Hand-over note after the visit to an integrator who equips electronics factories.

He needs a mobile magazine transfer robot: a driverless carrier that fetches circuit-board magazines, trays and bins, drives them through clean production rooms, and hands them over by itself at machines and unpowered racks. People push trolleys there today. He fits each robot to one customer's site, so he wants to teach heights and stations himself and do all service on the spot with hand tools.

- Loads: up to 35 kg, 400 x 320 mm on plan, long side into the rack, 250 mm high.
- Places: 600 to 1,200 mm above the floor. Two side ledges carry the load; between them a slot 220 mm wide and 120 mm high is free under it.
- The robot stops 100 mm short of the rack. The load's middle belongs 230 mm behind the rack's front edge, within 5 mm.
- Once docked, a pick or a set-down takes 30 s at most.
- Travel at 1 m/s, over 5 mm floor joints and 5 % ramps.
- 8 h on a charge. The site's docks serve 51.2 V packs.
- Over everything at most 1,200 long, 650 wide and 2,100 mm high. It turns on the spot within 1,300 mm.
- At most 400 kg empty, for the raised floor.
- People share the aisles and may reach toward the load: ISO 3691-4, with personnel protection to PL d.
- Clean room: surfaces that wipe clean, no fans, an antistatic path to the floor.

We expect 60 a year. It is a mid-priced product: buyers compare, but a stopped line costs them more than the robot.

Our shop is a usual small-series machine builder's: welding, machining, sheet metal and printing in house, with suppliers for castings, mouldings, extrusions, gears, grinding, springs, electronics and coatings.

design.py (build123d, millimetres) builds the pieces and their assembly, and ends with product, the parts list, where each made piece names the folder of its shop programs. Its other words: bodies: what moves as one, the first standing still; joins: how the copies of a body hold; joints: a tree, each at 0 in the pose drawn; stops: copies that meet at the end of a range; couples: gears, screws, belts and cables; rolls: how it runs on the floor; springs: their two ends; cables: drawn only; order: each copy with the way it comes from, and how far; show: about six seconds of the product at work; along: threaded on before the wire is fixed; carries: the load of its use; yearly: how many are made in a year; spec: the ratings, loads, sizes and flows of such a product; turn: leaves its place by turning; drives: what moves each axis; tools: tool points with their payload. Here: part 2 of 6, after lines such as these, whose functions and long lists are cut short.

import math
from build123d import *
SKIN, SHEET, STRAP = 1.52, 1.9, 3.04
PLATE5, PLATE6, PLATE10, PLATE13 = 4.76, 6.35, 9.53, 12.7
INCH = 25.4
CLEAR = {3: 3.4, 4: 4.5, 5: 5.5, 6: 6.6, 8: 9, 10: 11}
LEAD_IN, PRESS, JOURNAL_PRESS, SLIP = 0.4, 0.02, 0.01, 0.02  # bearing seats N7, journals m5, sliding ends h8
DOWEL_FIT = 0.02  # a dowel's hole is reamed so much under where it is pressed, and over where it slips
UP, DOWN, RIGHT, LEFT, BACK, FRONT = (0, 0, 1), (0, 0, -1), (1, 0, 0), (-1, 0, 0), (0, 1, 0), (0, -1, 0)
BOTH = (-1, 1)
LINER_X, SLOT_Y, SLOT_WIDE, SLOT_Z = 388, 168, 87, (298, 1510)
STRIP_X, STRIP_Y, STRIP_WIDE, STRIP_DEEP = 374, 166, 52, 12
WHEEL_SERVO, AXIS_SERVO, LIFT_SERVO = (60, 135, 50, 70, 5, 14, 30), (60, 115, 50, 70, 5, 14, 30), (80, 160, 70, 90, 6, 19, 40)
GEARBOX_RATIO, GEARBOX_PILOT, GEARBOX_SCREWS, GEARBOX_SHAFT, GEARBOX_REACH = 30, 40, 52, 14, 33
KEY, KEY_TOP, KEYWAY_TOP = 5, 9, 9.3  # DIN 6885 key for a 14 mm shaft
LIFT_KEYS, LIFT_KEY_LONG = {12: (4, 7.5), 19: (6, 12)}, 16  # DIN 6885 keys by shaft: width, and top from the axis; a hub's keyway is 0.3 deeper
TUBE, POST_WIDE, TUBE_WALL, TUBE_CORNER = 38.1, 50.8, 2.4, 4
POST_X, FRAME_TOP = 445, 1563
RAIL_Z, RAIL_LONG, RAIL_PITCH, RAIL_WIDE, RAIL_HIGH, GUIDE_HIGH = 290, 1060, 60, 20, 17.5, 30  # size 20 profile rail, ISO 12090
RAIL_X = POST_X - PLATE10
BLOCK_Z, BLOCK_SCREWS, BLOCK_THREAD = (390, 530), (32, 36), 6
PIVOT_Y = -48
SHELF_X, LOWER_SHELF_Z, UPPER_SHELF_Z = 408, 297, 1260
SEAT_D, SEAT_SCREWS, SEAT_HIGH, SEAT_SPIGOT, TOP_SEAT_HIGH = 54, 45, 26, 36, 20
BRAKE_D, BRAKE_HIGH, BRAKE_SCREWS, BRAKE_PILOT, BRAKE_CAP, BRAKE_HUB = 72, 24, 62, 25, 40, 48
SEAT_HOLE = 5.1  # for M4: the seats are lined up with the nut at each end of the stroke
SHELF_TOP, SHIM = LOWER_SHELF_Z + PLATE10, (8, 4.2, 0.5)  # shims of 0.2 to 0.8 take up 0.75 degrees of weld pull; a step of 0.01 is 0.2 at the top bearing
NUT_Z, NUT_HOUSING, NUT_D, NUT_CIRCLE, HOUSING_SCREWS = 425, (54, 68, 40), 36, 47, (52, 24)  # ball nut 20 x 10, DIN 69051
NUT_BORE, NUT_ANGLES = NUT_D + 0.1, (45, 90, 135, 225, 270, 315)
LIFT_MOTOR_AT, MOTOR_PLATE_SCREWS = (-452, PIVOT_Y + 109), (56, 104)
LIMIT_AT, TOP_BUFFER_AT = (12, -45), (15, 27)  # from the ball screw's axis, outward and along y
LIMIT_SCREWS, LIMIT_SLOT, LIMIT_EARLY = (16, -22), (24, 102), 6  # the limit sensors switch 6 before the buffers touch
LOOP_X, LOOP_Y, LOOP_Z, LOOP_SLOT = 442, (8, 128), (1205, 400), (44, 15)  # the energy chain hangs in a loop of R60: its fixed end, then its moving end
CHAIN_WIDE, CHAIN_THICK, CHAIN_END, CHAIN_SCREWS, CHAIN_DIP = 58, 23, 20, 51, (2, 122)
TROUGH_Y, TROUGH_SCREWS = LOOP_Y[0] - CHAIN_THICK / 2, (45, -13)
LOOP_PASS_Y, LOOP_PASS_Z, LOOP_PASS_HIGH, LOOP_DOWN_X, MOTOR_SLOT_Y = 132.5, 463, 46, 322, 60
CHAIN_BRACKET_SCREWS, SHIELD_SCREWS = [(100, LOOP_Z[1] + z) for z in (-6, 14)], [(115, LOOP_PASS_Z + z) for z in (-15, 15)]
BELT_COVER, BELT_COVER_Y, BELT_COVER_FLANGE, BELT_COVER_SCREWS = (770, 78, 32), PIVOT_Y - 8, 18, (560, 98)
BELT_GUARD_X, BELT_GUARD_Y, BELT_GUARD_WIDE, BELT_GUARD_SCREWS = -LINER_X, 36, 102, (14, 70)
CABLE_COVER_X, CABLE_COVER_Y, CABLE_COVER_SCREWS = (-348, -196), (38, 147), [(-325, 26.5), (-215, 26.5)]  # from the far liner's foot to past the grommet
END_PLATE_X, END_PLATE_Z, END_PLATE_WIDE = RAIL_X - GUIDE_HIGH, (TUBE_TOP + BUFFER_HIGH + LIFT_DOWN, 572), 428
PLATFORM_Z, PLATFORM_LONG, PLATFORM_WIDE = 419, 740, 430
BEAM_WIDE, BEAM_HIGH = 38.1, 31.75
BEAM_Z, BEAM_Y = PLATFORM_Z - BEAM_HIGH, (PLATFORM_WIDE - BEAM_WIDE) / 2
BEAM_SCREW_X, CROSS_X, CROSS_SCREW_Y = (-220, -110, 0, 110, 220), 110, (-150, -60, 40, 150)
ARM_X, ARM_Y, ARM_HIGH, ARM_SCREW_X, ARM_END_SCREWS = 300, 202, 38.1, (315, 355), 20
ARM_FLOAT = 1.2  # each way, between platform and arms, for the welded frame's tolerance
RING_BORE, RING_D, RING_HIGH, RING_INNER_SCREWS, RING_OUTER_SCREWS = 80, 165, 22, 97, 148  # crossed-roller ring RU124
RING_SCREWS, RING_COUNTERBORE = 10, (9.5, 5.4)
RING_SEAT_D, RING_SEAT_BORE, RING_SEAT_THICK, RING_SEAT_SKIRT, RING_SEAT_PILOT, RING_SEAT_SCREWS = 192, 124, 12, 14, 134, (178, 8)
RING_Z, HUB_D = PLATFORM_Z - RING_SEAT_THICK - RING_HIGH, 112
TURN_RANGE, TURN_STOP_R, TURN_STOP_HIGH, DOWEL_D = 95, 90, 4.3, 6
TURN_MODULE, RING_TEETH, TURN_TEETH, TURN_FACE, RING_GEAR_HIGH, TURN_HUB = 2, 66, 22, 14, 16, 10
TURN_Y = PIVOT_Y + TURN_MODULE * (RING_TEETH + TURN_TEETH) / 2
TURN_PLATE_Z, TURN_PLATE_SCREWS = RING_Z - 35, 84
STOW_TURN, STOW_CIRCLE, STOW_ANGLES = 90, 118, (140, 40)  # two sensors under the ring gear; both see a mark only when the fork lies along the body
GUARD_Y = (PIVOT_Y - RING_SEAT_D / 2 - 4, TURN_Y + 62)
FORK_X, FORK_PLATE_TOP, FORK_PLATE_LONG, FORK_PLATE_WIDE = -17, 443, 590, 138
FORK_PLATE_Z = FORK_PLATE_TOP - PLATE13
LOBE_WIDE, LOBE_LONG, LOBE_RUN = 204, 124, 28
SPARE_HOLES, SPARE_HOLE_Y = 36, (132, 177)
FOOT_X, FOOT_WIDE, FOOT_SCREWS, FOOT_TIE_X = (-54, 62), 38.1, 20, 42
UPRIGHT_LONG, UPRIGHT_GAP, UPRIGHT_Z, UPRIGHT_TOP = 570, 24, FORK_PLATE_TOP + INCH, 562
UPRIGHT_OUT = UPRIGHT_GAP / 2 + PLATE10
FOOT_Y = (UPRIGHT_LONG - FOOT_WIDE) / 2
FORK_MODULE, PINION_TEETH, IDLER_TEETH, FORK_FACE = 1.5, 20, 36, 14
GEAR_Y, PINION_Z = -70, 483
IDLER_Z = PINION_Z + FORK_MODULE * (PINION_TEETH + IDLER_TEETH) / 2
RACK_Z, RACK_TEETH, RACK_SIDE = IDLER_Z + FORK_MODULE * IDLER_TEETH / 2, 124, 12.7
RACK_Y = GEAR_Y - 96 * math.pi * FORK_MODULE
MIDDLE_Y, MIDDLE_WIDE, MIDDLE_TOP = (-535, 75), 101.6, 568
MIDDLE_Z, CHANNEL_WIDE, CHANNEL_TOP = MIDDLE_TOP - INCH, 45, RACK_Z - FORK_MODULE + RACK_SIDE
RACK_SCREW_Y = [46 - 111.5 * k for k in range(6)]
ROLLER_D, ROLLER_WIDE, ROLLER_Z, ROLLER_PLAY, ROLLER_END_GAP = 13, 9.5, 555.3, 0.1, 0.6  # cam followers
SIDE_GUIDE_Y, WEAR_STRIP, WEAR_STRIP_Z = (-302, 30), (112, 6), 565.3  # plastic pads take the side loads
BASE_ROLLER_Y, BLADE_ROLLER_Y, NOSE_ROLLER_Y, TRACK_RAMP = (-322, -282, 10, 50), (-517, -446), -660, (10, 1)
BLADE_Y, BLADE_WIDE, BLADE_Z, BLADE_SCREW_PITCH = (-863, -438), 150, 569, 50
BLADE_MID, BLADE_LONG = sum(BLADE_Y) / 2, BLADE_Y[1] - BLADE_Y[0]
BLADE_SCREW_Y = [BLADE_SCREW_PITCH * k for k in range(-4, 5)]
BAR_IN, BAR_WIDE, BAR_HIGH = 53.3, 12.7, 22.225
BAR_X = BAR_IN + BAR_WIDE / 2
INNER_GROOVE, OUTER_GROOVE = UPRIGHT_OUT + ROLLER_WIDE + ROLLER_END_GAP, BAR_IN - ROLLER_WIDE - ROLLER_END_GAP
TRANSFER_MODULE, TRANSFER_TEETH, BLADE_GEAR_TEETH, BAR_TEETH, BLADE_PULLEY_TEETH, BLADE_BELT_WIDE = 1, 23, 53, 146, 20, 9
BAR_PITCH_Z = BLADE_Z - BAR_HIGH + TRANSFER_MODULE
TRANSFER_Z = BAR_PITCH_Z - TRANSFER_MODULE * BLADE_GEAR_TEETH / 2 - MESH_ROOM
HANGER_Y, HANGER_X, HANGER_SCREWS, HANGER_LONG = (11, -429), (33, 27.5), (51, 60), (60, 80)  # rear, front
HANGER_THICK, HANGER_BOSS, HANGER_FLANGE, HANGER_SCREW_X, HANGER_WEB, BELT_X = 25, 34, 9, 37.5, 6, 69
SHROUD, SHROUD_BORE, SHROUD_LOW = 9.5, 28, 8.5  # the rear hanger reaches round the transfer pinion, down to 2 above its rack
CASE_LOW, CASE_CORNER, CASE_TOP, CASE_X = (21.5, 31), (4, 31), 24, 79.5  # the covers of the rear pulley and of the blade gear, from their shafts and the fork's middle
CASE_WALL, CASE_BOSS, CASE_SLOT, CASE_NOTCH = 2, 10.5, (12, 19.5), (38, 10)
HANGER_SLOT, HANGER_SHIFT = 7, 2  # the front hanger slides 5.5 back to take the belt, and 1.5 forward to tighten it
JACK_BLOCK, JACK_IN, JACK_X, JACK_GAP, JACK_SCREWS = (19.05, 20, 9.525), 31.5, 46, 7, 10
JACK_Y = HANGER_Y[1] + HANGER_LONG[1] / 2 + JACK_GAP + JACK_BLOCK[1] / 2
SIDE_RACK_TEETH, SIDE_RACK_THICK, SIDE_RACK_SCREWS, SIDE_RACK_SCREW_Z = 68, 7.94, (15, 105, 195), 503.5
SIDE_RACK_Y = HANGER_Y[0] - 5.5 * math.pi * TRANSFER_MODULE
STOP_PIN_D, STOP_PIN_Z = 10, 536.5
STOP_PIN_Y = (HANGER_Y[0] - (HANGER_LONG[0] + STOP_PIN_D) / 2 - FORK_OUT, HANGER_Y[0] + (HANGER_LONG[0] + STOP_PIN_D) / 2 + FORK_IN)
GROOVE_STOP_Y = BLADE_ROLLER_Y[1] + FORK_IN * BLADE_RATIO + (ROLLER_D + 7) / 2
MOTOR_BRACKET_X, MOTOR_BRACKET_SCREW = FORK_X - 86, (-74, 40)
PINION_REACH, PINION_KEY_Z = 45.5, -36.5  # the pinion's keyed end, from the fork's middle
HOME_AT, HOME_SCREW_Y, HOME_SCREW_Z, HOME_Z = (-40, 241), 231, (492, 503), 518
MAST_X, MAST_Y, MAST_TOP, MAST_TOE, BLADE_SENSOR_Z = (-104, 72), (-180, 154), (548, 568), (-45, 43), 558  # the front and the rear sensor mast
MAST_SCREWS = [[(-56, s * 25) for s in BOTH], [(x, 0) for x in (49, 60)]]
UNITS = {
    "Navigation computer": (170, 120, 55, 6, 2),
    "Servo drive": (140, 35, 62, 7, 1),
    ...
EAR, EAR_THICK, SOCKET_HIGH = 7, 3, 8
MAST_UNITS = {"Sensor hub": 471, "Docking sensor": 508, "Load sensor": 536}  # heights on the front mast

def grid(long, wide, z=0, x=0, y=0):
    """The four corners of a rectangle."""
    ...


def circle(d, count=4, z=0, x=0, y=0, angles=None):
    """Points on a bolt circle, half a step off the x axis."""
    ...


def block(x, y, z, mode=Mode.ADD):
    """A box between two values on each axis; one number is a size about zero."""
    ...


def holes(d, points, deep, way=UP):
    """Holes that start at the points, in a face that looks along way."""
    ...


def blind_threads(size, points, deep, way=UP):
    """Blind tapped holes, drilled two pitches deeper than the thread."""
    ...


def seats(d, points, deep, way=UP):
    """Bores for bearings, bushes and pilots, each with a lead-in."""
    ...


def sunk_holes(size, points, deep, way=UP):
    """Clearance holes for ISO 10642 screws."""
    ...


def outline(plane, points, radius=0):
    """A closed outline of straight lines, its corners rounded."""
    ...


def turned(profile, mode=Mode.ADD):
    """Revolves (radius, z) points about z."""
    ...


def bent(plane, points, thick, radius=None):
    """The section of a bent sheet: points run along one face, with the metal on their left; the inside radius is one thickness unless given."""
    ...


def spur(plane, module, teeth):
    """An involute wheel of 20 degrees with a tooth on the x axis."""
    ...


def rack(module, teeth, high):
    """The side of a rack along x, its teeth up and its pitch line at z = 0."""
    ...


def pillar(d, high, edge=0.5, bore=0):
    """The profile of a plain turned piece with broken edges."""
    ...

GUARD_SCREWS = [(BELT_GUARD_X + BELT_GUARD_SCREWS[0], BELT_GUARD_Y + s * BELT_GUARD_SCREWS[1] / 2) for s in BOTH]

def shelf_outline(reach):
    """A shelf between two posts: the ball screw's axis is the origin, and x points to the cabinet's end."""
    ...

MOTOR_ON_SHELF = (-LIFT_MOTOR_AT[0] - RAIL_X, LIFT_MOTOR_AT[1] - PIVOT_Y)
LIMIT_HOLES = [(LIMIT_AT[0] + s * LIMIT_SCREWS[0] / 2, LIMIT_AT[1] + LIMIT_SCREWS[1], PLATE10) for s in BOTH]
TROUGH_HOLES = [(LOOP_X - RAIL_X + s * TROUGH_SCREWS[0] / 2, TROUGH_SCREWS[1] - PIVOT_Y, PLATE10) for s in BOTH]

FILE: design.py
def seat_shelf():
    """Carries a ball screw's fixed seat on four shims; it is drilled and tapped before welding, and stays as welded."""
    with BuildPart() as part:
        extrude(shelf_outline(POST_X + TUBE + 14 - RAIL_X), PLATE10, dir=UP)
        holes(SEAT_SPIGOT + 1.2, [(0, 0, PLATE10)], PLATE10)
        holes(4, circle(SEAT_SCREWS, z=PLATE10) + LIMIT_HOLES, PLATE10)
    return part.part


def make_lower_shelf():
    """The near one."""
    with BuildPart() as part:
        add(seat_shelf())
        with BuildSketch():
            with Locations((SHELF_X - RAIL_X, sum(CHAIN_DIP) / 2 - PIVOT_Y)):
                RectangleRounded(2 * (LOOP_X - SHELF_X) + CHAIN_WIDE + 4, CHAIN_DIP[1] - CHAIN_DIP[0], 8)
        extrude(amount=PLATE10, mode=Mode.SUBTRACT)
        holes(4, TROUGH_HOLES, PLATE10)
    return part.part


def make_motor_shelf():
    """The far one, drawn from below."""
    with BuildPart() as part:
        add(seat_shelf())
        with BuildSketch():
            with Locations(MOTOR_ON_SHELF):
                SlotCenterToCenter(8, 58, rotation=90)
        extrude(amount=PLATE10, mode=Mode.SUBTRACT)
        holes(6, grid(*MOTOR_PLATE_SCREWS, PLATE10, *MOTOR_ON_SHELF), PLATE10)
    return part.part


def make_upper_shelf():
    """The ball screw comes in sideways through the open slot."""
    with BuildPart() as part:
        extrude(shelf_outline(POST_X + TUBE - RAIL_X), PLATE10, dir=UP)
        with BuildSketch():
            SlotCenterPoint((-20, 0), (0, 0), 22)
            with Locations(*((LOOP_X - RAIL_X, y - PIVOT_Y) for y in (LOOP_Y[0], MOTOR_SLOT_Y))):
                RectangleRounded(*LOOP_SLOT, 3)
        extrude(amount=PLATE10, mode=Mode.SUBTRACT)
        holes(SEAT_HOLE, circle(SEAT_SCREWS, z=PLATE10), PLATE10)
        holes(5, [(*TOP_BUFFER_AT, PLATE10)], PLATE10)
        holes(4, LIMIT_HOLES + TROUGH_HOLES[1:], PLATE10)
    return part.part


def make_limit_bracket():
    """Holds a limit sensor beside the nut housing's path."""
    with BuildPart() as part:
        extrude(bent(Plane.YZ, [(LIMIT_SCREWS[1] - 8, 0), (0, 0), (0, LIMIT_SLOT[1] + 10)], STRAP), LIMIT_SCREWS[0] / 2 + 7, both=True)
        holes(CLEAR[4], [(s * LIMIT_SCREWS[0] / 2, LIMIT_SCREWS[1], STRAP) for s in BOTH], STRAP)
        with BuildSketch(Plane.XZ):
            with Locations((0, sum(LIMIT_SLOT) / 2)):
                SlotCenterToCenter(LIMIT_SLOT[1] - LIMIT_SLOT[0], 8.4, rotation=90)
        extrude(amount=STRAP, mode=Mode.SUBTRACT)
    return part.part


def make_cable_bracket():
    """Carries the energy chain's moving end."""
    back = LOOP_Y[1] - CHAIN_THICK / 2
    with BuildPart() as part:
        extrude(bent(Plane.XY.offset(LOOP_Z[1] - 14), [(LOOP_X + CHAIN_WIDE / 2 + 3, back), (END_PLATE_X, back), (END_PLATE_X, CHAIN_BRACKET_SCREWS[0][0] - 9)], STRAP), CHAIN_END + 16, dir=UP)
        holes(CLEAR[5], [(END_PLATE_X, y, z) for y, z in CHAIN_BRACKET_SCREWS], STRAP, LEFT)
        holes(CLEAR[4], [(LOOP_X + s * CHAIN_SCREWS / 2, back, LOOP_Z[1] + CHAIN_END / 2) for s in BOTH], STRAP, BACK)
    return part.part


def make_chain_trough():
    """The energy chain's fixed leg lies in it, walled off from the ball screw."""
    half, back, tab, screw = CHAIN_WIDE / 2 + 2.5, TROUGH_Y - SKIN, TROUGH_SCREWS[1] - 7, TROUGH_SCREWS[0] / 2
    with BuildPart() as part:
        section = [(half, TROUGH_Y + CHAIN_THICK - 3), (half, TROUGH_Y), (-half, TROUGH_Y), (-half, TROUGH_Y + CHAIN_THICK - 3)]
        extrude(bent(Plane.XY.offset(SHELF_TOP + 8), section, SKIN), UPPER_SHELF_Z - SHELF_TOP - 16, dir=UP)
        extrude(bent(Plane.YZ, [(tab, SHELF_TOP), (TROUGH_Y, SHELF_TOP), (TROUGH_Y, SHELF_TOP + 8)], SKIN), screw + 5.5, both=True)
        extrude(bent(Plane.YZ.offset(screw), [(TROUGH_Y, UPPER_SHELF_Z - 8), (TROUGH_Y, UPPER_SHELF_Z), (tab, UPPER_SHELF_Z)], SKIN), 5.5, both=True)
        holes(CLEAR[4], [(s * screw, TROUGH_SCREWS[1], SHELF_TOP + SKIN) for s in BOTH] + [(screw, TROUGH_SCREWS[1], UPPER_SHELF_Z)], SKIN)
        holes(CLEAR[4], [(s * (CHAIN_SCREWS / 2), back, LOOP_Z[0] + CHAIN_END / 2) for s in BOTH], SKIN, FRONT)
    return part.part


def make_cable_shield():
    """The carriage's cables are tied to it where they pass the liner's slot, so that they never meet its edge."""
    face, nose = LOOP_PASS_Y - 4, STRIP_X - 2
    with BuildPart() as part:
        extrude(bent(Plane.XY.offset(LOOP_PASS_Z), [(END_PLATE_X + SHEET, SHIELD_SCREWS[0][0] - 6), (END_PLATE_X + SHEET, face), (nose, face)], SHEET), LOOP_PASS_HIGH / 2, both=True)
        holes(CLEAR[4], [(END_PLATE_X, y, z) for y, z in SHIELD_SCREWS], SHEET, LEFT)
        holes(3.5, [(nose + 6, face, LOOP_PASS_Z + z) for z in (-15, -6.5, 2.5, 15)], SHEET, BACK)
    return part.part


# ---------------------------------------------------------------- lift drive
FIXED_SEAT_PROFILE = [(15, -4), (SEAT_SPIGOT / 2 - 0.5, -4), (SEAT_SPIGOT / 2, -3.5), (SEAT_SPIGOT / 2, 0), (SEAT_D / 2 - 0.5, 0), (SEAT_D / 2, 0.5), (SEAT_D / 2, SEAT_HIGH - 0.5),
                      (SEAT_D / 2 - 0.5, SEAT_HIGH), (18, SEAT_HIGH), (17.5, SEAT_HIGH - 0.5), (17.5, SEAT_HIGH - 22), (15, SEAT_HIGH - 22)]
FLOATING_SEAT_PROFILE = [(16.5, 0), (SEAT_D / 2 - 0.5, 0), (SEAT_D / 2, 0.5), (SEAT_D / 2, 5), (BRAKE_D / 2 - 0.5, 5), (BRAKE_D / 2, 5.5), (BRAKE_D / 2, TOP_SEAT_HIGH - 0.5),
                         (BRAKE_D / 2 - 0.5, TOP_SEAT_HIGH), (BRAKE_PILOT / 2 + 0.5, TOP_SEAT_HIGH), (BRAKE_PILOT / 2, TOP_SEAT_HIGH - 0.5), (BRAKE_PILOT / 2, 12), (16, 12), (16, 0.5)]


def make_fixed_seat():
    """Seats a pair of 7202 bearings, H7. It is shimmed until a dial gauge that rides on a rail finds the screw's free top within 0.2 of its foot."""
    with BuildPart() as part:
        turned(FIXED_SEAT_PROFILE)
        holes(SEAT_HOLE, circle(SEAT_SCREWS, z=SEAT_HIGH), SEAT_HIGH)
    return part.part


def make_bearing_cap():
    with BuildPart() as part:
        with BuildSketch():
            Circle(SEAT_D / 2)
            Circle(15, mode=Mode.SUBTRACT)
        extrude(amount=STRAP)
        holes(CLEAR[4], circle(SEAT_SCREWS, z=STRAP), STRAP)
    return part.part


def make_floating_seat():
    """A 6002 bearing floats in it, H7, and the screw's brake is centred on top."""
    with BuildPart() as part:
        turned(FLOATING_SEAT_PROFILE)
        blind_threads(4, circle(SEAT_SCREWS), 12, DOWN)
        holes(4, circle(BRAKE_SCREWS, z=TOP_SEAT_HIGH), TOP_SEAT_HIGH)
    return part.part


def make_nut_housing():
    """Rests on the ball nut's flange."""
    deep, wide, high = NUT_HOUSING
    with BuildPart() as part:
        block((-GUIDE_HIGH, deep - GUIDE_HIGH), wide, (0, high))
        seats(NUT_BORE, [(0, 0, 0)], high, DOWN)
        blind_threads(6, circle(NUT_CIRCLE, angles=NUT_ANGLES), 13, DOWN)
        blind_threads(6, [(-GUIDE_HIGH, y, z) for y, z, _ in grid(*HOUSING_SCREWS, y=high / 2)], 14.5, LEFT)
    return part.part


def make_motor_plate():
    """Slides on its slots to tension the lift's belt."""
    with BuildPart() as part:
        with BuildSketch():
            RectangleRounded(LIFT_SERVO[0] + 6, MOTOR_PLATE_SCREWS[1] + 26, 5)
            Circle(LIFT_SERVO[2] / 2 + 0.15, mode=Mode.SUBTRACT)
            with GridLocations(*MOTOR_PLATE_SCREWS, 2, 2):
                SlotCenterToCenter(6, CLEAR[6], rotation=90, mode=Mode.SUBTRACT)
        extrude(amount=PLATE6)
        holes(LIFT_SERVO[4], circle(LIFT_SERVO[3], z=PLATE6), PLATE6)
    return part.part


def make_belt_cover():
    """Keeps hands from the long belt and its tensioner, where they cross the bay's floor."""
    long, wide, high = BELT_COVER
    wall, top = SKIN - wide / 2, high - SKIN
    with BuildPart() as part:
        extrude(bent(Plane.YZ, [(wall, 8), (wall, top), (-wall, top), (-wall, 8)], SKIN), long / 2, both=True)
        flange = extrude(bent(Plane.YZ, [(-wide / 2 - BELT_COVER_FLANGE, 0), (wall, 0), (wall, 8)], SKIN), BELT_COVER_SCREWS[0] / 2 + 12, both=True, mode=Mode.PRIVATE)
        add([flange, flange.mirror(Plane.XZ)])
        holes(CLEAR[4], grid(*BELT_COVER_SCREWS, SKIN), SKIN)
    return part.part


def make_cable_cover():
    """Lies smooth over the cables on the bay's floor, and lifts out through the opening."""
    (left, right), (front, back), top = CABLE_COVER_X, CABLE_COVER_Y, BELT_COVER[2] - SKIN
    with BuildPart() as part:
        extrude(bent(Plane.YZ.offset(left), [(front - 20, 0), (front, 0), (front, top), (back, top)], SKIN), right - left - 2, dir=RIGHT)
        extrude(bent(Plane.XZ.offset(-front - 2), [(left, top), (right, top), (right, 0)], SKIN), back - front - 2, dir=BACK)
        holes(CLEAR[4], [(x, y, SKIN) for x, y in CABLE_COVER_SCREWS], SKIN)
    return part.part


def make_belt_guard():
    """Shuts the gap under the far liner, in front of the motor's belt."""
    with BuildPart() as part:
        extrude(bent(Plane.XZ, [(0, TUBE - 3), (0, 0), (BELT_GUARD_SCREWS[0] + 8, 0)], SKIN), BELT_GUARD_WIDE / 2, both=True)
        holes(CLEAR[4], [(x - BELT_GUARD_X, y - BELT_GUARD_Y, SKIN) for x, y in GUARD_SCREWS], SKIN)
    return part.part


# ---------------------------------------------------------------- carriage
ARM_Z = BEAM_Z - ARM_HIGH / 2
BLOCK_HOLES = [(y, z) for s in BOTH for high in BLOCK_Z for y, z, _ in grid(*BLOCK_SCREWS, 0, s * SLOT_Y, high)]
HOUSING_HOLES = [(y, z) for y, z, _ in grid(*HOUSING_SCREWS, 0, PIVOT_Y, NUT_Z + NUT_HOUSING[2] / 2)]
ARM_HOLES = [(y, z) for y, z, _ in grid(2 * ARM_Y, ARM_END_SCREWS, y=ARM_Z)]


def make_end_plate():
    """Joins four guide blocks, a ball nut and two arms."""
    with BuildPart() as part:
        with BuildSketch():
            with Locations((0, sum(END_PLATE_Z) / 2)):
                RectangleRounded(END_PLATE_WIDE, END_PLATE_Z[1] - END_PLATE_Z[0], 5)
            with Locations((0, END_PLATE_Z[1])):
                RectangleRounded(210, 200, 15, mode=Mode.SUBTRACT)  # clears the screw's brake
            with Locations((-LOOP_PASS_Y, LOOP_PASS_Z)):
                RectangleRounded(LOOP_SLOT[1], LOOP_PASS_HIGH + 4, 3, mode=Mode.SUBTRACT)
        extrude(amount=PLATE13)
        sunk_holes(5, [(y, z, PLATE13) for y, z in BLOCK_HOLES], PLATE13)
        sunk_holes(6, [(s * y, z, PLATE13) for s in BOTH for y, z in HOUSING_HOLES], PLATE13)
        holes(CLEAR[6], [(y, z, PLATE13) for y, z in ARM_HOLES], PLATE13)
        holes(5, [(-y, z, PLATE13) for y, z in CHAIN_BRACKET_SCREWS], PLATE13)
        holes(4, [(-y, z, PLATE13) for y, z in SHIELD_SCREWS], PLATE13)
    return part.part


def make_arm():
    """Reaches through the liner's slot and carries a corner of the platform."""
    back = END_PLATE_X - PLATE13
    with BuildPart() as part:
        block((0, back - ARM_X), PLATE13, ARM_HIGH)
        blind_threads(6, [(back - ARM_X, 0, s * ARM_END_SCREWS / 2) for s in BOTH], 14.5, RIGHT)
        blind_threads(6, [(x - ARM_X, 0, ARM_HIGH / 2) for x in ARM_SCREW_X], 13.5)
    return part.part


def make_beam():
    with BuildPart() as part:
        block(PLATFORM_LONG, BEAM_WIDE, (0, BEAM_HIGH))
        blind_threads(6, [(x, 0, BEAM_HIGH) for x in BEAM_SCREW_X], 16)
        holes(CLEAR[6] + 2 * ARM_FLOAT, [(s * x, ARM_Y - BEAM_Y, BEAM_HIGH) for s in BOTH for x in ARM_SCREW_X], BEAM_HIGH)
    return part.part


def make_cross_beam():
    """Stiffens the platform beside the slewing ring and carries the turn drive."""
    with BuildPart() as part:
        block(INCH, PLATFORM_WIDE - 2 * BEAM_WIDE, (0, BEAM_HIGH))
        blind_threads(6, [(0, y, BEAM_HIGH) for y in CROSS_SCREW_Y], 16)
        blind_threads(6, [(0, TURN_Y + s * TURN_PLATE_SCREWS / 2, 0) for s in BOTH], 17, DOWN)
    return part.part


PLATFORM_SCREWS = [(x, s * BEAM_Y) for s in BOTH for x in BEAM_SCREW_X] + [(s * CROSS_X, y) for s in BOTH for y in CROSS_SCREW_Y]
PLATFORM_ARM_SCREWS = [(s * x, t * ARM_Y) for s in BOTH for x in ARM_SCREW_X for t in BOTH]
TURN_STOP_ANGLE = 180 - TURN_RANGE - 2 * math.degrees(math.asin(DOWEL_D / 2 / TURN_STOP_R))
TURN_STOPS = [p[:2] for p in circle(2 * TURN_STOP_R, y=PIVOT_Y, angles=(-TURN_STOP_ANGLE, TURN_STOP_ANGLE))]


def make_platform():
    with BuildPart() as part:
        with BuildSketch():
            RectangleRounded(PLATFORM_LONG, PLATFORM_WIDE, 3)
            with Locations((0, PIVOT_Y)):
                Circle(RING_SEAT_PILOT / 2, mode=Mode.SUBTRACT)
            with GridLocations(2 * 236, 0, 2, 1):
                RectangleRounded(150, 220, 6, mode=Mode.SUBTRACT)
            with Locations((LOOP_DOWN_X, LOOP_PASS_Y)):
                RectangleRounded(*LOOP_SLOT, 3, mode=Mode.SUBTRACT)  # for the cables
            with Locations(*PLATFORM_ARM_SCREWS):
                SlotCenterToCenter(2 * ARM_FLOAT, CLEAR[6], mode=Mode.SUBTRACT)
        extrude(amount=PLATE6)
        sunk_holes(6, [(x, y, PLATE6) for x, y in PLATFORM_SCREWS], PLATE6)
        sunk_holes(6, circle(*RING_SEAT_SCREWS, PLATE6, y=PIVOT_Y), PLATE6)
        holes(DOWEL_D - DOWEL_FIT, [(x, y, PLATE6) for x, y in TURN_STOPS], PLATE6)
    return part.part


# ---------------------------------------------------------------- turn drive
HUB_HIGH, SPIGOT = FORK_PLATE_Z - RING_Z - RING_HIGH, RING_BORE / 2 - 0.02
RING_FIT, SEAT_RIM, SEAT_PILOT, SKIRT_END = (RING_D + SLIP) / 2, RING_SEAT_D / 2, RING_SEAT_PILOT / 2 - 0.2, -RING_SEAT_THICK - RING_SEAT_SKIRT
RING_SEAT_PROFILE = [(RING_SEAT_BORE / 2, -RING_SEAT_THICK), (RING_FIT, -RING_SEAT_THICK), (RING_FIT, SKIRT_END + 1), (RING_FIT + 1, SKIRT_END), (SEAT_RIM - 0.5, SKIRT_END),
                     (SEAT_RIM, SKIRT_END + 0.5), (SEAT_RIM, -0.5), (SEAT_RIM - 0.5, 0), (SEAT_PILOT, 0), (SEAT_PILOT, 2.5), (SEAT_PILOT - 0.5, 3), (RING_SEAT_BORE / 2, 3)]
STOW_SENSORS = [p[:2] for p in circle(STOW_CIRCLE, y=PIVOT_Y, angles=STOW_ANGLES)]
STOW_MARKS = circle(STOW_CIRCLE, angles=[a + s * STOW_TURN for a in STOW_ANGLES for s in BOTH])
HUB_PROFILE = [(36, -3), (SPIGOT - 0.5, -3), (SPIGOT, -2.5), (SPIGOT, 0), (HUB_D / 2 - 0.5, 0), (HUB_D / 2, 0.5), (HUB_D / 2, HUB_HIGH - 0.5), (HUB_D / 2 - 0.5, HUB_HIGH),
               (SPIGOT - 0.15, HUB_HIGH), (SPIGOT - 0.15, HUB_HIGH + 2.5), (SPIGOT - 0.65, HUB_HIGH + 3), (36, HUB_HIGH + 3)]
RING_TIP, TURN_TIP = TURN_MODULE * (RING_TEETH + 2) / 2, TURN_MODULE * (TURN_TEETH + 2) / 2
RING_GEAR_PROFILE = [(36, 0), (RING_TIP, 0), (RING_TIP, TURN_FACE), (HUB_D / 2, TURN_FACE), (HUB_D / 2, RING_GEAR_HIGH), (SPIGOT, RING_GEAR_HIGH), (SPIGOT, RING_GEAR_HIGH + 2.5),
                     (SPIGOT - 0.5, RING_GEAR_HIGH + 3), (36, RING_GEAR_HIGH + 3)]
TURN_PINION_PROFILE = [(GEARBOX_SHAFT / 2, -TURN_HUB), (14.5, -TURN_HUB), (15, 0.5 - TURN_HUB), (15, 0), (TURN_TIP, 0), (TURN_TIP, TURN_FACE), (GEARBOX_SHAFT / 2, TURN_FACE)]

def make_ring_seat():
    """The slewing ring's housing: face and bore, H7, are turned in one chucking, and it is twenty times as stiff as the plate that it hangs from."""
    with BuildPart() as part:
        turned(RING_SEAT_PROFILE)
        holes(5, circle(RING_OUTER_SCREWS, RING_SCREWS), RING_SEAT_THICK)
        blind_threads(6, circle(*RING_SEAT_SCREWS), 12)
    return part.part


def make_hub():
    """Centres the fork's plate on the slewing ring."""
    with BuildPart() as part:
        turned(HUB_PROFILE)
        holes(CLEAR[5], circle(RING_INNER_SCREWS, RING_SCREWS, HUB_HIGH), HUB_HIGH)
    return part.part


def make_ring_gear():
    """The heads of four screws near its rim mark the two stowed poses."""
    with BuildPart() as part:
        extrude(spur(Plane.XY, TURN_MODULE, RING_TEETH), TURN_FACE, dir=UP)
        turned([(36, TURN_FACE), *RING_GEAR_PROFILE[3:]])
        holes(72, [(0, 0, TURN_FACE)], TURN_FACE)
        holes(CLEAR[5], circle(RING_INNER_SCREWS, RING_SCREWS, RING_GEAR_HIGH), RING_GEAR_HIGH)
        blind_threads(5, STOW_MARKS, 9.5, DOWN)
    return part.part


def make_turn_pinion():
    """Keyed to the gearbox's shaft, with a set screw across from the key."""
    with BuildPart() as part:
        extrude(spur(Plane.XY, TURN_MODULE, TURN_TEETH), TURN_FACE, dir=UP)
        turned([*TURN_PINION_PROFILE[:4], (GEARBOX_SHAFT / 2, 0)])
        holes(GEARBOX_SHAFT, [(0, 0, TURN_FACE)], TURN_FACE)
        block((0, KEYWAY_TOP), KEY, (-TURN_HUB, TURN_FACE), Mode.SUBTRACT)
        holes(5, [(-15, 0, -TURN_HUB / 2)], 15, LEFT)
    return part.part


def make_turn_plate():
    """Hangs the turn's gearbox under the cross beams. It slides on its slots to set the mesh, against a dial gauge at the blade's tip."""
    with BuildPart() as part:
        with BuildSketch():
            RectangleRounded(2 * CROSS_X + 26, TURN_PLATE_SCREWS + 38, 8)
            Circle(GEARBOX_PILOT / 2 + 0.15, mode=Mode.SUBTRACT)
            with GridLocations(2 * CROSS_X, TURN_PLATE_SCREWS, 2, 2):
                SlotCenterToCenter(2, CLEAR[6], rotation=90, mode=Mode.SUBTRACT)
        extrude(amount=PLATE5)
        holes(CLEAR[5], circle(GEARBOX_SCREWS, z=PLATE5), PLATE5)
        holes(8, [(x, y - TURN_Y, PLATE5) for x, y in STOW_SENSORS], PLATE5)
    return part.part


GUARD_Z = TURN_PLATE_Z + PLATE5


def make_gear_guard():
    """A pan round the ring gear and its pinion, clamped on the turn plate."""
    (front, back), side, high, low = GUARD_Y, CROSS_X + 17, PLATFORM_Z - 2 - GUARD_Z, BEAM_Z - 2 - GUARD_Z
    with BuildPart() as part:
        for top, half in ((high, CROSS_X - INCH / 2 - 2), (low, side - 6)):
            extrude(bent(Plane.YZ, [(front, top), (front, 0), (back, 0), (back, top)], SKIN), half, both=True)
        extrude(bent(Plane.XZ.offset(-front - 6), [(-side, low), (-side, 0), (side, 0), (side, low)], SKIN), back - front - 12, dir=BACK)
        holes(CLEAR[8], grid(2 * CROSS_X, TURN_PLATE_SCREWS, SKIN, y=TURN_Y), SKIN)
        for d, x, y in ((66, 0, TURN_Y), (58, 0, PIVOT_Y), *((11, *p) for p in STOW_SENSORS)):
            holes(d, [(x, y, SKIN)], SKIN)
    return part.part


TURN_SPACER_PROFILE = pillar(18, BEAM_Z - GUARD_Z - SKIN, bore=CLEAR[6])


def make_turn_spacer():
    with BuildPart() as part:
        turned(TURN_SPACER_PROFILE)
    return part.part


# ---------------------------------------------------------------- fork
UPRIGHT_X = (UPRIGHT_GAP + PLATE10) / 2
UPRIGHT_SCREWS = [p[:2] for s in BOTH for p in grid(2 * UPRIGHT_X, FOOT_SCREWS, 0, FORK_X, s * FOOT_Y)]
BRACKET_SCREWS = [(MOTOR_BRACKET_SCREW[0], GEAR_Y - PIVOT_Y + s * MOTOR_BRACKET_SCREW[1] / 2) for s in BOTH]
MAST_HOLES = [(x, y + dy) for y, screws in zip(MAST_Y, MAST_SCREWS) for x, dy in screws]
FOOT_DOWEL, FOOT_DOWEL_OUT = 4, 7


def make_fork_plate():
    """Turns about its middle hole, which passes the fork's cables."""
    a, b, c, d = FORK_PLATE_WIDE / 2, FORK_PLATE_LONG / 2, LOBE_WIDE / 2, LOBE_LONG / 2
    side = [(a, -b), (a, -d - LOBE_RUN), (c, -d), (c, d), (a, d + LOBE_RUN), (a, b)]
    with BuildPart() as part:
        extrude(outline(Plane.XY, side + [(-x, -y) for x, y in side], 12), PLATE13, dir=UP)
        holes(RING_BORE, [(0, 0, PLATE13)], PLATE13)
        holes(5, circle(RING_INNER_SCREWS, RING_SCREWS), PLATE13, DOWN)
        holes(CLEAR[4], [p for y in SPARE_HOLE_Y for p in grid(SPARE_HOLES, 2 * y, PLATE13)], PLATE13)
        holes(4, [(x, y - PIVOT_Y, PLATE13) for x, y in MAST_HOLES], PLATE13)
        holes(DOWEL_D - DOWEL_FIT, [(-TURN_STOP_R, 0, PLATE13)], PLATE13)  # for the turn's stop
        sunk_holes(5, [(x, y, 0) for x, y in UPRIGHT_SCREWS + [(FOOT_TIE_X, s * FOOT_Y) for s in BOTH]], PLATE13, DOWN)
        holes(5, [(x, y, PLATE13) for x, y in BRACKET_SCREWS], PLATE13)
    return part.part


def make_foot():
    """Its two dowels line the uprights up."""
    with BuildPart() as part:
        block(FOOT_X, FOOT_WIDE, (0, INCH))
        holes(CLEAR[5], grid(2 * UPRIGHT_X, FOOT_SCREWS, INCH, FORK_X), INCH)
        holes(5, [(FOOT_TIE_X, 0, INCH)], INCH)
        holes(FOOT_DOWEL - DOWEL_FIT, [(FORK_X + s * UPRIGHT_X, 0, INCH) for s in BOTH], INCH)
    return part.part


GEAR_SEAT, GEAR_SEAT_DEEP, GEAR_JOURNAL, GEAR_RELIEF = 21.01, 5.1, 12, (17, 6)  # bearing 6801 slips into H7, with 0.1 of float at each side
GEAR_JOURNAL_END = UPRIGHT_GAP / 2 + 5
HANGER_SEAT, HANGER_LIP, HANGER_LAND, HANGER_JOURNAL = 26 - PRESS, 1.5, 22, 10  # bearing 6000, N7


def gear_seats(side):
    return [(side * GEAR_Y, z, PLATE10) for z in (PINION_Z, IDLER_Z)]


def upright_dowels(side):
    return [(side * (PIVOT_Y + s * FOOT_Y), UPRIGHT_Z, PLATE10 / 2) for s in BOTH]


def upright_blank(side):
    """An upright lying on its outer face, x along the fork and y up: bearing seats in the inner face, threads for the rollers, and a milled lower edge with threads and dowel holes."""
    with BuildPart() as part:
        with BuildSketch():
            with Locations((side * PIVOT_Y, (UPRIGHT_Z + UPRIGHT_TOP) / 2)):
                Rectangle(UPRIGHT_LONG, UPRIGHT_TOP - UPRIGHT_Z)
        extrude(amount=PLATE10)
        seats(GEAR_SEAT, gear_seats(side), GEAR_SEAT_DEEP)
        holes(GEAR_RELIEF[0], gear_seats(side), GEAR_RELIEF[1])
        holes(5, [(side * y, ROLLER_Z, PLATE10) for y in BASE_ROLLER_Y + SIDE_GUIDE_Y], PLATE10)
        holes(FOOT_DOWEL + DOWEL_FIT, upright_dowels(side), FOOT_DOWEL_OUT + 2, FRONT)
        holes(FOOT_DOWEL - 0.2, upright_dowels(side), FOOT_DOWEL_OUT + 3.5, FRONT)
        blind_threads(5, [(side * (PIVOT_Y + s * FOOT_Y + t * FOOT_SCREWS / 2), UPRIGHT_Z, PLATE10 / 2) for s in BOTH for t in BOTH], 13.5, FRONT)
    return part.part


def make_plain_upright():
    with BuildPart() as part:
        add(upright_blank(-1))
    return part.part


def make_drive_upright():
    """Passes the pinion's shaft, and carries the side rack, the stops and the home sensor."""
    with BuildPart() as part:
        add(upright_blank(1))
        holes(GEAR_RELIEF[0], gear_seats(1)[:1], PLATE10)
        holes(4, [(SIDE_RACK_Y + y, SIDE_RACK_SCREW_Z, PLATE10) for y in SIDE_RACK_SCREWS] + [(HOME_SCREW_Y, z, PLATE10) for z in HOME_SCREW_Z], PLATE10)
        holes(5, [(y, STOP_PIN_Z, PLATE10) for y in STOP_PIN_Y], PLATE10)
    return part.part


def gear_shaft(count, reach):
    """The profile of a gear between the uprights, with a journal at each side; the one toward -z ends at reach."""
    tip, r, slip, end = FORK_MODULE * (count + 2) / 2, (GEAR_JOURNAL + JOURNAL_PRESS) / 2, (GEAR_JOURNAL - SLIP) / 2, GEAR_JOURNAL_END
    half = [(tip, FORK_FACE / 2), (7.25, FORK_FACE / 2), (7.25, UPRIGHT_GAP / 2), (r, UPRIGHT_GAP / 2)]
    tail = [(slip, 0.5 - reach), (slip, -end - 1), (r, -end)] if reach > end else [(r, 0.5 - end)]
    return [(0, -reach), (5.5, -reach), *tail, *((x, -z) for x, z in half[::-1]), *half, (r, end - 0.5), (5.5, end), (0, end)]


PINION_PROFILE, IDLER_PROFILE = gear_shaft(PINION_TEETH, PINION_REACH), gear_shaft(IDLER_TEETH, GEAR_JOURNAL_END)


def geared(profile, module, count, start, face):
    """A turned shaft with a wheel cut on it."""
    root = module * (count - 3) / 2
    with BuildPart() as part:
        turned([(min(r, root), z) for r, z in profile])
        extrude(spur(Plane.XY.offset(start), module, count), face, dir=UP)
    return part.part


def make_fork_pinion():
    """Journals ground m5 for 6801 bearings."""
    with BuildPart() as part:
        add(geared(PINION_PROFILE, FORK_MODULE, PINION_TEETH, -FORK_FACE / 2, FORK_FACE))
        key(GEAR_JOURNAL, PINION_KEY_Z, LIFT_KEY_LONG, Mode.SUBTRACT)
    return part.part


def make_fork_idler():
    """Journals ground m5 for 6801 bearings."""
    return geared(IDLER_PROFILE, FORK_MODULE, IDLER_TEETH, -FORK_FACE / 2, FORK_FACE)


def make_fork_rack():
    """Hangs under the middle stage, teeth down."""
    with BuildPart() as part:
        extrude(rack(FORK_MODULE, RACK_TEETH, RACK_SIDE), RACK_SIDE / 2, both=True)
        blind_threads(4, [(y - RACK_Y, 0, FORK_MODULE - RACK_SIDE) for y in RACK_SCREW_Y], 6.3, DOWN)
    return part.part


SIDE_RACK_Z = TRANSFER_Z - TRANSFER_MODULE * TRANSFER_TEETH / 2


def make_side_rack():
    """The transfer pinion rolls on it as the middle stage runs out."""
    with BuildPart() as part:
        extrude(rack(TRANSFER_MODULE, SIDE_RACK_TEETH, RACK_SIDE), SIDE_RACK_THICK / 2, both=True)
        holes(CLEAR[4], [(x, SIDE_RACK_THICK / 2, SIDE_RACK_SCREW_Z - SIDE_RACK_Z) for x in SIDE_RACK_SCREWS], SIDE_RACK_THICK, BACK)
    return part.part


MIDDLE_MID, GROOVE, NOSE_SCREW_X = sum(MIDDLE_Y) / 2, ROLLER_D + ROLLER_PLAY, (INNER_GROOVE + OUTER_GROOVE) / 2
HANGER_SCREW_Y = [y + s * apart / 2 for y, apart in zip((HANGER_Y[0], HANGER_Y[1] + HANGER_SHIFT, JACK_Y), (*HANGER_SCREWS, JACK_SCREWS)) for s in BOTH]


def make_middle_stage():
    """A channel with a track inside each leg for the base's rollers and one outside for the blade's; its origin lies on the rollers' axis.
    The bar comes hardened and tempered to 30 HRC, which bears the rollers' 700 MPa."""
    long, top, low = MIDDLE_Y[1] - MIDDLE_Y[0], MIDDLE_TOP - ROLLER_Z, MIDDLE_Z - ROLLER_Z
    with BuildPart() as part:
        with BuildSketch(Plane.XZ):
            with Locations((0, (top + low) / 2)):
                Rectangle(MIDDLE_WIDE, INCH)
            with Locations((0, CHANNEL_TOP - ROLLER_Z)):
                Rectangle(CHANNEL_WIDE, INCH, align=(Align.CENTER, Align.MAX), mode=Mode.SUBTRACT)
            Rectangle(2 * INNER_GROOVE, GROOVE, mode=Mode.SUBTRACT)
            with GridLocations(2 * OUTER_GROOVE + 20, 0, 2, 1):
                Rectangle(20, GROOVE, mode=Mode.SUBTRACT)
        extrude(amount=long / 2, both=True)
        ramp = [(-long / 2, -GROOVE / 2), (-long / 2, -GROOVE / 2 - TRACK_RAMP[1]), (TRACK_RAMP[0] - long / 2, -GROOVE / 2)]  # the nose roller runs up it
        extrude(outline(Plane.YZ.offset(-OUTER_GROOVE), ramp), MIDDLE_WIDE / 2, dir=LEFT, mode=Mode.SUBTRACT)
        sunk_holes(4, [(0, y - MIDDLE_MID, top) for y in RACK_SCREW_Y], MIDDLE_TOP - CHANNEL_TOP)
        holes(3.4, [(0, (a + b) / 2 - MIDDLE_MID, top) for a, b in zip(RACK_SCREW_Y, RACK_SCREW_Y[1:])], MIDDLE_TOP - CHANNEL_TOP)
        blind_threads(4, [(-HANGER_SCREW_X, y - MIDDLE_MID, low) for y in HANGER_SCREW_Y], 8.5, DOWN)
        blind_threads(4, [(s * NOSE_SCREW_X, -long / 2, 0) for s in BOTH], 8.5, FRONT)
        blind_threads(4, [(-OUTER_GROOVE, GROOVE_STOP_Y - MIDDLE_MID, 0)], 7.5, LEFT)
    return part.part


def make_nose_plate():
    """Shuts the plain bar's track, whose front roller stops against it."""
    with BuildPart() as part:
        with BuildSketch():
            with Locations((MIDDLE_WIDE / 2 - 0.5, 0)):
                RectangleRounded(MIDDLE_WIDE / 2 + OUTER_GROOVE - 1, INCH - 2, 2, align=(Align.MAX, Align.CENTER))
        extrude(amount=STRAP)
        holes(CLEAR[4], [(s * NOSE_SCREW_X, 0, STRAP) for s in BOTH], STRAP)
    return part.part


def make_blade():
    with BuildPart() as part:
        with BuildSketch():
            RectangleRounded(BLADE_WIDE, BLADE_LONG, 4)
        extrude(amount=PLATE6)
        sunk_holes(4, [(s * BAR_X, y, PLATE6) for s in BOTH for y in BLADE_SCREW_Y], PLATE6)
        holes(3.4, [(s * BAR_X, y + BLADE_SCREW_PITCH / 2, PLATE6) for s in BOTH for y in BLADE_SCREW_Y[:-1]], PLATE6)
        holes(4, [(-38, y - BLADE_LONG / 2, PLATE6) for y in (32, 48)], PLATE6)
    return part.part


def make_plain_bar():
    """A leg of the blade, with threads for two rollers in the face toward the middle stage."""
    with BuildPart() as part:
        block(BAR_WIDE, BLADE_LONG, (-BAR_HIGH, 0))
        blind_threads(4, [(0, y, 0) for y in BLADE_SCREW_Y], 7)
        blind_threads(5, [(-BAR_WIDE / 2, y - BLADE_MID, ROLLER_Z - BLADE_Z) for y in BLADE_ROLLER_Y], 8.8, LEFT)
    return part.part


def make_rack_bar():
    """The blade's other leg."""
    with BuildPart() as part:
        extrude(rack(TRANSFER_MODULE, BAR_TEETH, BAR_HIGH), BAR_WIDE / 2, both=True)
        blind_threads(4, [(y + BLADE_LONG / 2, 0, BAR_PITCH_Z - BLADE_Z) for y in BLADE_SCREW_Y], 7, DOWN)
        blind_threads(5, [(y - BLADE_Y[0], BAR_WIDE / 2, BAR_PITCH_Z - ROLLER_Z) for y in (*BLADE_ROLLER_Y, NOSE_ROLLER_Y)], 8.8, BACK)
    return part.part


def hanger_outline(k):
    """A hanger's flange and boss, with y up."""
    top, half, r = MIDDLE_Z - TRANSFER_Z, HANGER_LONG[k] / 2, HANGER_BOSS / 2
    low = top - HANGER_FLANGE
    with BuildSketch() as sketch:
        with BuildLine():
            Polyline((-r, 0), (-r, low), (-half, low), (-half, top), (half, top), (half, low), (r, low), (r, 0))
            ThreePointArc((r, 0), (0, -r), (-r, 0))
        make_face()
        fillet([v for v in sketch.vertices() if abs(abs(v.X) - r) < 0.1 and v.Y > 1], 4.8)
    return sketch.sketch


def case_outline(k, top=MIDDLE_Z - TRANSFER_Z, inset=0):
    """A hanger's web, or the cover that stands on it."""
    with BuildSketch() as sketch:
        with Locations((0, top - inset)):
            Rectangle(HANGER_LONG[k] - 2 * inset, top + CASE_LOW[k] - 2 * inset, align=(Align.CENTER, Align.MAX))
        fillet(sketch.vertices().group_by(Axis.Y)[0], CASE_CORNER[k] - inset)
    return sketch.sketch


def case_screws(k, z=0):
    return [(s * (HANGER_LONG[k] - CASE_BOSS) / 2, 0, z) for s in BOTH]


def hanger_blank(k):
    """Two 6000 bearings and their spacer are pressed in against its lip, and its web is a cover's back wall; y is up and z = 0 is the lip's face toward the upright."""
    with BuildPart() as part:
        extrude(hanger_outline(k), HANGER_THICK, dir=UP)
        extrude(Pos(Z=HANGER_THICK) * case_outline(k), HANGER_WEB, dir=DOWN)
        seats(HANGER_SEAT, [(0, 0, HANGER_THICK)], HANGER_THICK - HANGER_LIP)
        holes(HANGER_LAND, [(0, 0, HANGER_THICK)], HANGER_THICK)
        holes(4, case_screws(k, HANGER_THICK), HANGER_WEB)
    return part.part


def hanger_holes(k):
    return [(s * HANGER_SCREWS[k] / 2, MIDDLE_Z - TRANSFER_Z, HANGER_SCREW_X - HANGER_X[k]) for s in BOTH]


def make_hanger():
    """Carries the transfer shaft, and shrouds its pinion where that runs onto the side rack."""
    with BuildPart() as part:
        add(hanger_blank(0))
        extrude(hanger_outline(0), SHROUD, dir=DOWN)
        holes(SHROUD_BORE, [(0, 0, 0)], SHROUD)
        block(HANGER_BOSS, (-HANGER_BOSS, -SHROUD_LOW), (-SHROUD, 0), Mode.SUBTRACT)
        holes(CLEAR[4], hanger_holes(0), HANGER_FLANGE, BACK)
    return part.part


def make_front_hanger():
    """Carries the blade gear, and slides on its slots to tension the belt."""
    with BuildPart() as part:
        add(hanger_blank(1))
        with BuildSketch(*(Plane(p, RIGHT, BACK) for p in hanger_holes(1))):
            SlotCenterToCenter(HANGER_SLOT, CLEAR[4])
        extrude(amount=-HANGER_FLANGE, mode=Mode.SUBTRACT)
    return part.part


CASE_DEEP = [CASE_X - x - HANGER_THICK for x in HANGER_X]


def case_blank(k):
    """A pot whose rim, z = 0, lies on a hanger's web; the belt leaves it by two slots that are too narrow for a finger."""
    deep, inward = CASE_DEEP[k], 1 - 2 * k
    with BuildPart() as part:
        extrude(case_outline(k, CASE_TOP), deep, dir=UP)
        chamfer(part.edges().group_by(Axis.Z)[-1], 0.4)
        with BuildSketch():
            add(case_outline(k, CASE_TOP, CASE_WALL))
            with Locations(*case_screws(k)):
                Circle(CASE_BOSS / 2, mode=Mode.SUBTRACT)
        extrude(amount=deep - CASE_WALL, mode=Mode.SUBTRACT)
        for s in BOTH:
            block((0, inward * HANGER_LONG[k]), (s * CASE_SLOT[0], s * CASE_SLOT[1]), (0, deep - CASE_WALL), Mode.SUBTRACT)
        holes(CLEAR[4], case_screws(k, deep), deep)
    return part.part


def make_pulley_cover():
    """Shuts in the blade belt's rear pulley."""
    with BuildPart() as part:
        add(case_blank(0))
    return part.part


def make_gear_cover():
    """Shuts in the blade gear and its pulley."""
    with BuildPart() as part:
        add(case_blank(1))
        block(CASE_NOTCH[0], (0, CASE_TOP), (0, CASE_NOTCH[1]), Mode.SUBTRACT)
    return part.part


def make_fork_shield():
    """An angle over the blade belt's runs, from one cover to the other."""
    rear, front = ([(0, y - x, 0) for x, _, _ in case_screws(k)] for k, y in enumerate(HANGER_Y))
    start, end = HANGER_Y[1] + HANGER_LONG[1] / 2 + 3, HANGER_Y[0] - HANGER_LONG[0] / 2 - 1
    section = [(CASE_DEEP[1], CASE_TOP), (-SKIN, CASE_TOP), (-SKIN, -CASE_LOW[0])]
    with BuildPart() as part:
        extrude(bent(Plane.XZ.offset(-start), section, SKIN), end - start, dir=BACK)
        extrude(outline(Plane.YZ, [(front[1][1] - 8, -10), (rear[0][1] + 6, -10), (rear[0][1] + 6, 10), (front[1][1] - 8, 10)], 5), SKIN, dir=LEFT)
        holes(CLEAR[4], rear, SKIN, RIGHT)
        with BuildSketch(*(Plane(p, BACK, LEFT) for p in front)):
            SlotCenterToCenter(4, CLEAR[4])
        extrude(amount=SKIN, mode=Mode.SUBTRACT)
    return part.part


def make_jack_block():
    """Its screw pushes the front hanger forward until the belt has 120 N in each run."""
    wide, long, high = JACK_BLOCK
    with BuildPart() as part:
        block((-JACK_IN - wide, -JACK_IN), long, (-high, 0))
        holes(CLEAR[4], [(-HANGER_SCREW_X, s * JACK_SCREWS / 2, 0) for s in BOTH], high)
        holes(4, [(-JACK_X, long / 2, -high / 2)], long, BACK)
    return part.part


TRANSFER_FACE, TRANSFER_START, BLADE_GEAR_START, SHAFT_REACH = 7, -10.5, HANGER_THICK + 1.5, [BELT_X - x + 7 for x in HANGER_X]
FLAT_AT, FLAT_LONG = 4.5, 12
JOURNAL_R, SLIP_R = (HANGER_JOURNAL + JOURNAL_PRESS) / 2, (HANGER_JOURNAL - SLIP) / 2
SHAFT_ENDS = [[(SLIP_R, reach - 0.5), (4.5, reach), (0, reach)] for reach in SHAFT_REACH]
TRANSFER_TIP, BLADE_GEAR_TIP = (TRANSFER_MODULE * (count + 2) / 2 for count in (TRANSFER_TEETH, BLADE_GEAR_TEETH))
TRANSFER_END, BLADE_GEAR_END = TRANSFER_START + TRANSFER_FACE, BLADE_GEAR_START + TRANSFER_FACE
TRANSFER_PROFILE = [(0, TRANSFER_START), (TRANSFER_TIP, TRANSFER_START), (TRANSFER_TIP, TRANSFER_END), (6.5, TRANSFER_END), (6.5, HANGER_LIP),
                    (JOURNAL_R, HANGER_LIP), (JOURNAL_R, HANGER_THICK), (SLIP_R, HANGER_THICK + 1), *SHAFT_ENDS[0]]
BLADE_GEAR_PROFILE = [(0, HANGER_LIP), (4.5, HANGER_LIP), (JOURNAL_R, HANGER_LIP + 0.5), (JOURNAL_R, HANGER_THICK), (6.5, HANGER_THICK), (6.5, BLADE_GEAR_START),
                      (BLADE_GEAR_TIP, BLADE_GEAR_START), (BLADE_GEAR_TIP, BLADE_GEAR_END), (SLIP_R, BLADE_GEAR_END), *SHAFT_ENDS[1]]


def hanger_shaft(profile, count, start):
    """A wheel cut on a shaft for two 6000 bearings, ground m5; the pulley's set screw bears on its flat."""
    with BuildPart() as part:
        add(geared(profile, TRANSFER_MODULE, count, start, TRANSFER_FACE))
        block((FLAT_AT, 6), 10, (profile[-1][1] - FLAT_LONG, profile[-1][1]), Mode.SUBTRACT)
    return part.part


def make_transfer_shaft():
    return hanger_shaft(TRANSFER_PROFILE, TRANSFER_TEETH, TRANSFER_START)


def make_blade_gear():
    """Drives the blade's rack."""
    with BuildPart() as part:
        add(hanger_shaft(BLADE_GEAR_PROFILE, BLADE_GEAR_TEETH, BLADE_GEAR_START))
        blind_threads(6, [(0, 0, HANGER_LIP)], 11, DOWN)
    return part.part


def make_motor_bracket():
    """Carries the fork's gearbox on its face x = 0."""
    axis, screw = PINION_Z - FORK_PLATE_TOP, MOTOR_BRACKET_SCREW[0] - MOTOR_BRACKET_X + PLATE5
    with BuildPart() as part:
        extrude(bent(Plane.XZ, [(0, axis + 30), (0, 0), (screw + 10, 0)], PLATE5), 32, both=True)
        holes(GEARBOX_PILOT + 1.2, [(0, 0, axis)], PLATE5, LEFT)
        holes(CLEAR[5] + 0.7, [(0, y, z) for y, z, _ in circle(GEARBOX_SCREWS, y=axis)], PLATE5, LEFT)
        holes(CLEAR[5], [(screw, s * MOTOR_BRACKET_SCREW[1] / 2, PLATE5) for s in BOTH], PLATE5)
    return part.part


def make_sensor_bracket():
    """Holds the fork's home sensor under the middle stage's tail."""
    reach = -HOME_AT[0] - UPRIGHT_OUT
    with BuildPart() as part:
        extrude(bent(Plane.XZ, [(0, HOME_SCREW_Z[0] - 7 - HOME_Z), (0, 0), (-reach - 10, 0)], STRAP), 16, both=True)
        holes(CLEAR[4], [(0, HOME_SCREW_Y - HOME_AT[1], z - HOME_Z) for z in HOME_SCREW_Z], STRAP, RIGHT)
        holes(8, [(-reach, 0, 0)], STRAP)
    return part.part


def mast(k, half):
    """An angle that stands on the fork's plate, clear of the blade and its belt; its toe points inward."""
    inward = 1 - 2 * k
    back = MAST_X[k] - inward * STRAP
    with BuildPart() as part:
        extrude(bent(Plane.XZ, [(back, MAST_TOP[k]), (back, FORK_PLATE_TOP), (MAST_TOE[k], FORK_PLATE_TOP)][::inward], STRAP), half, both=True)
        holes(CLEAR[4], [(x, y, FORK_PLATE_TOP + STRAP) for x, y in MAST_SCREWS[k]], STRAP)
    return part.part


MAST_EARS = [(MAST_X[0] - STRAP, s * (UNITS[name][0] / 2 + EAR), z) for name, z in MAST_UNITS.items() for s in BOTH]


def make_front_mast():
    """Carries the load sensor, which looks up at the magazine's floor, the docking sensor, which looks along the fork, and their hub."""
    with BuildPart() as part:
        add(mast(0, 40))
        holes(4, MAST_EARS, STRAP, LEFT)
    return part.part


def make_rear_mast():
    """Its sensor sees the plain bar's tail when the blade itself is home."""
    with BuildPart() as part:
        add(mast(1, 11))
        holes(8.4, [(MAST_X[1], 0, BLADE_SENSOR_Z)], STRAP, LEFT)
    return part.part
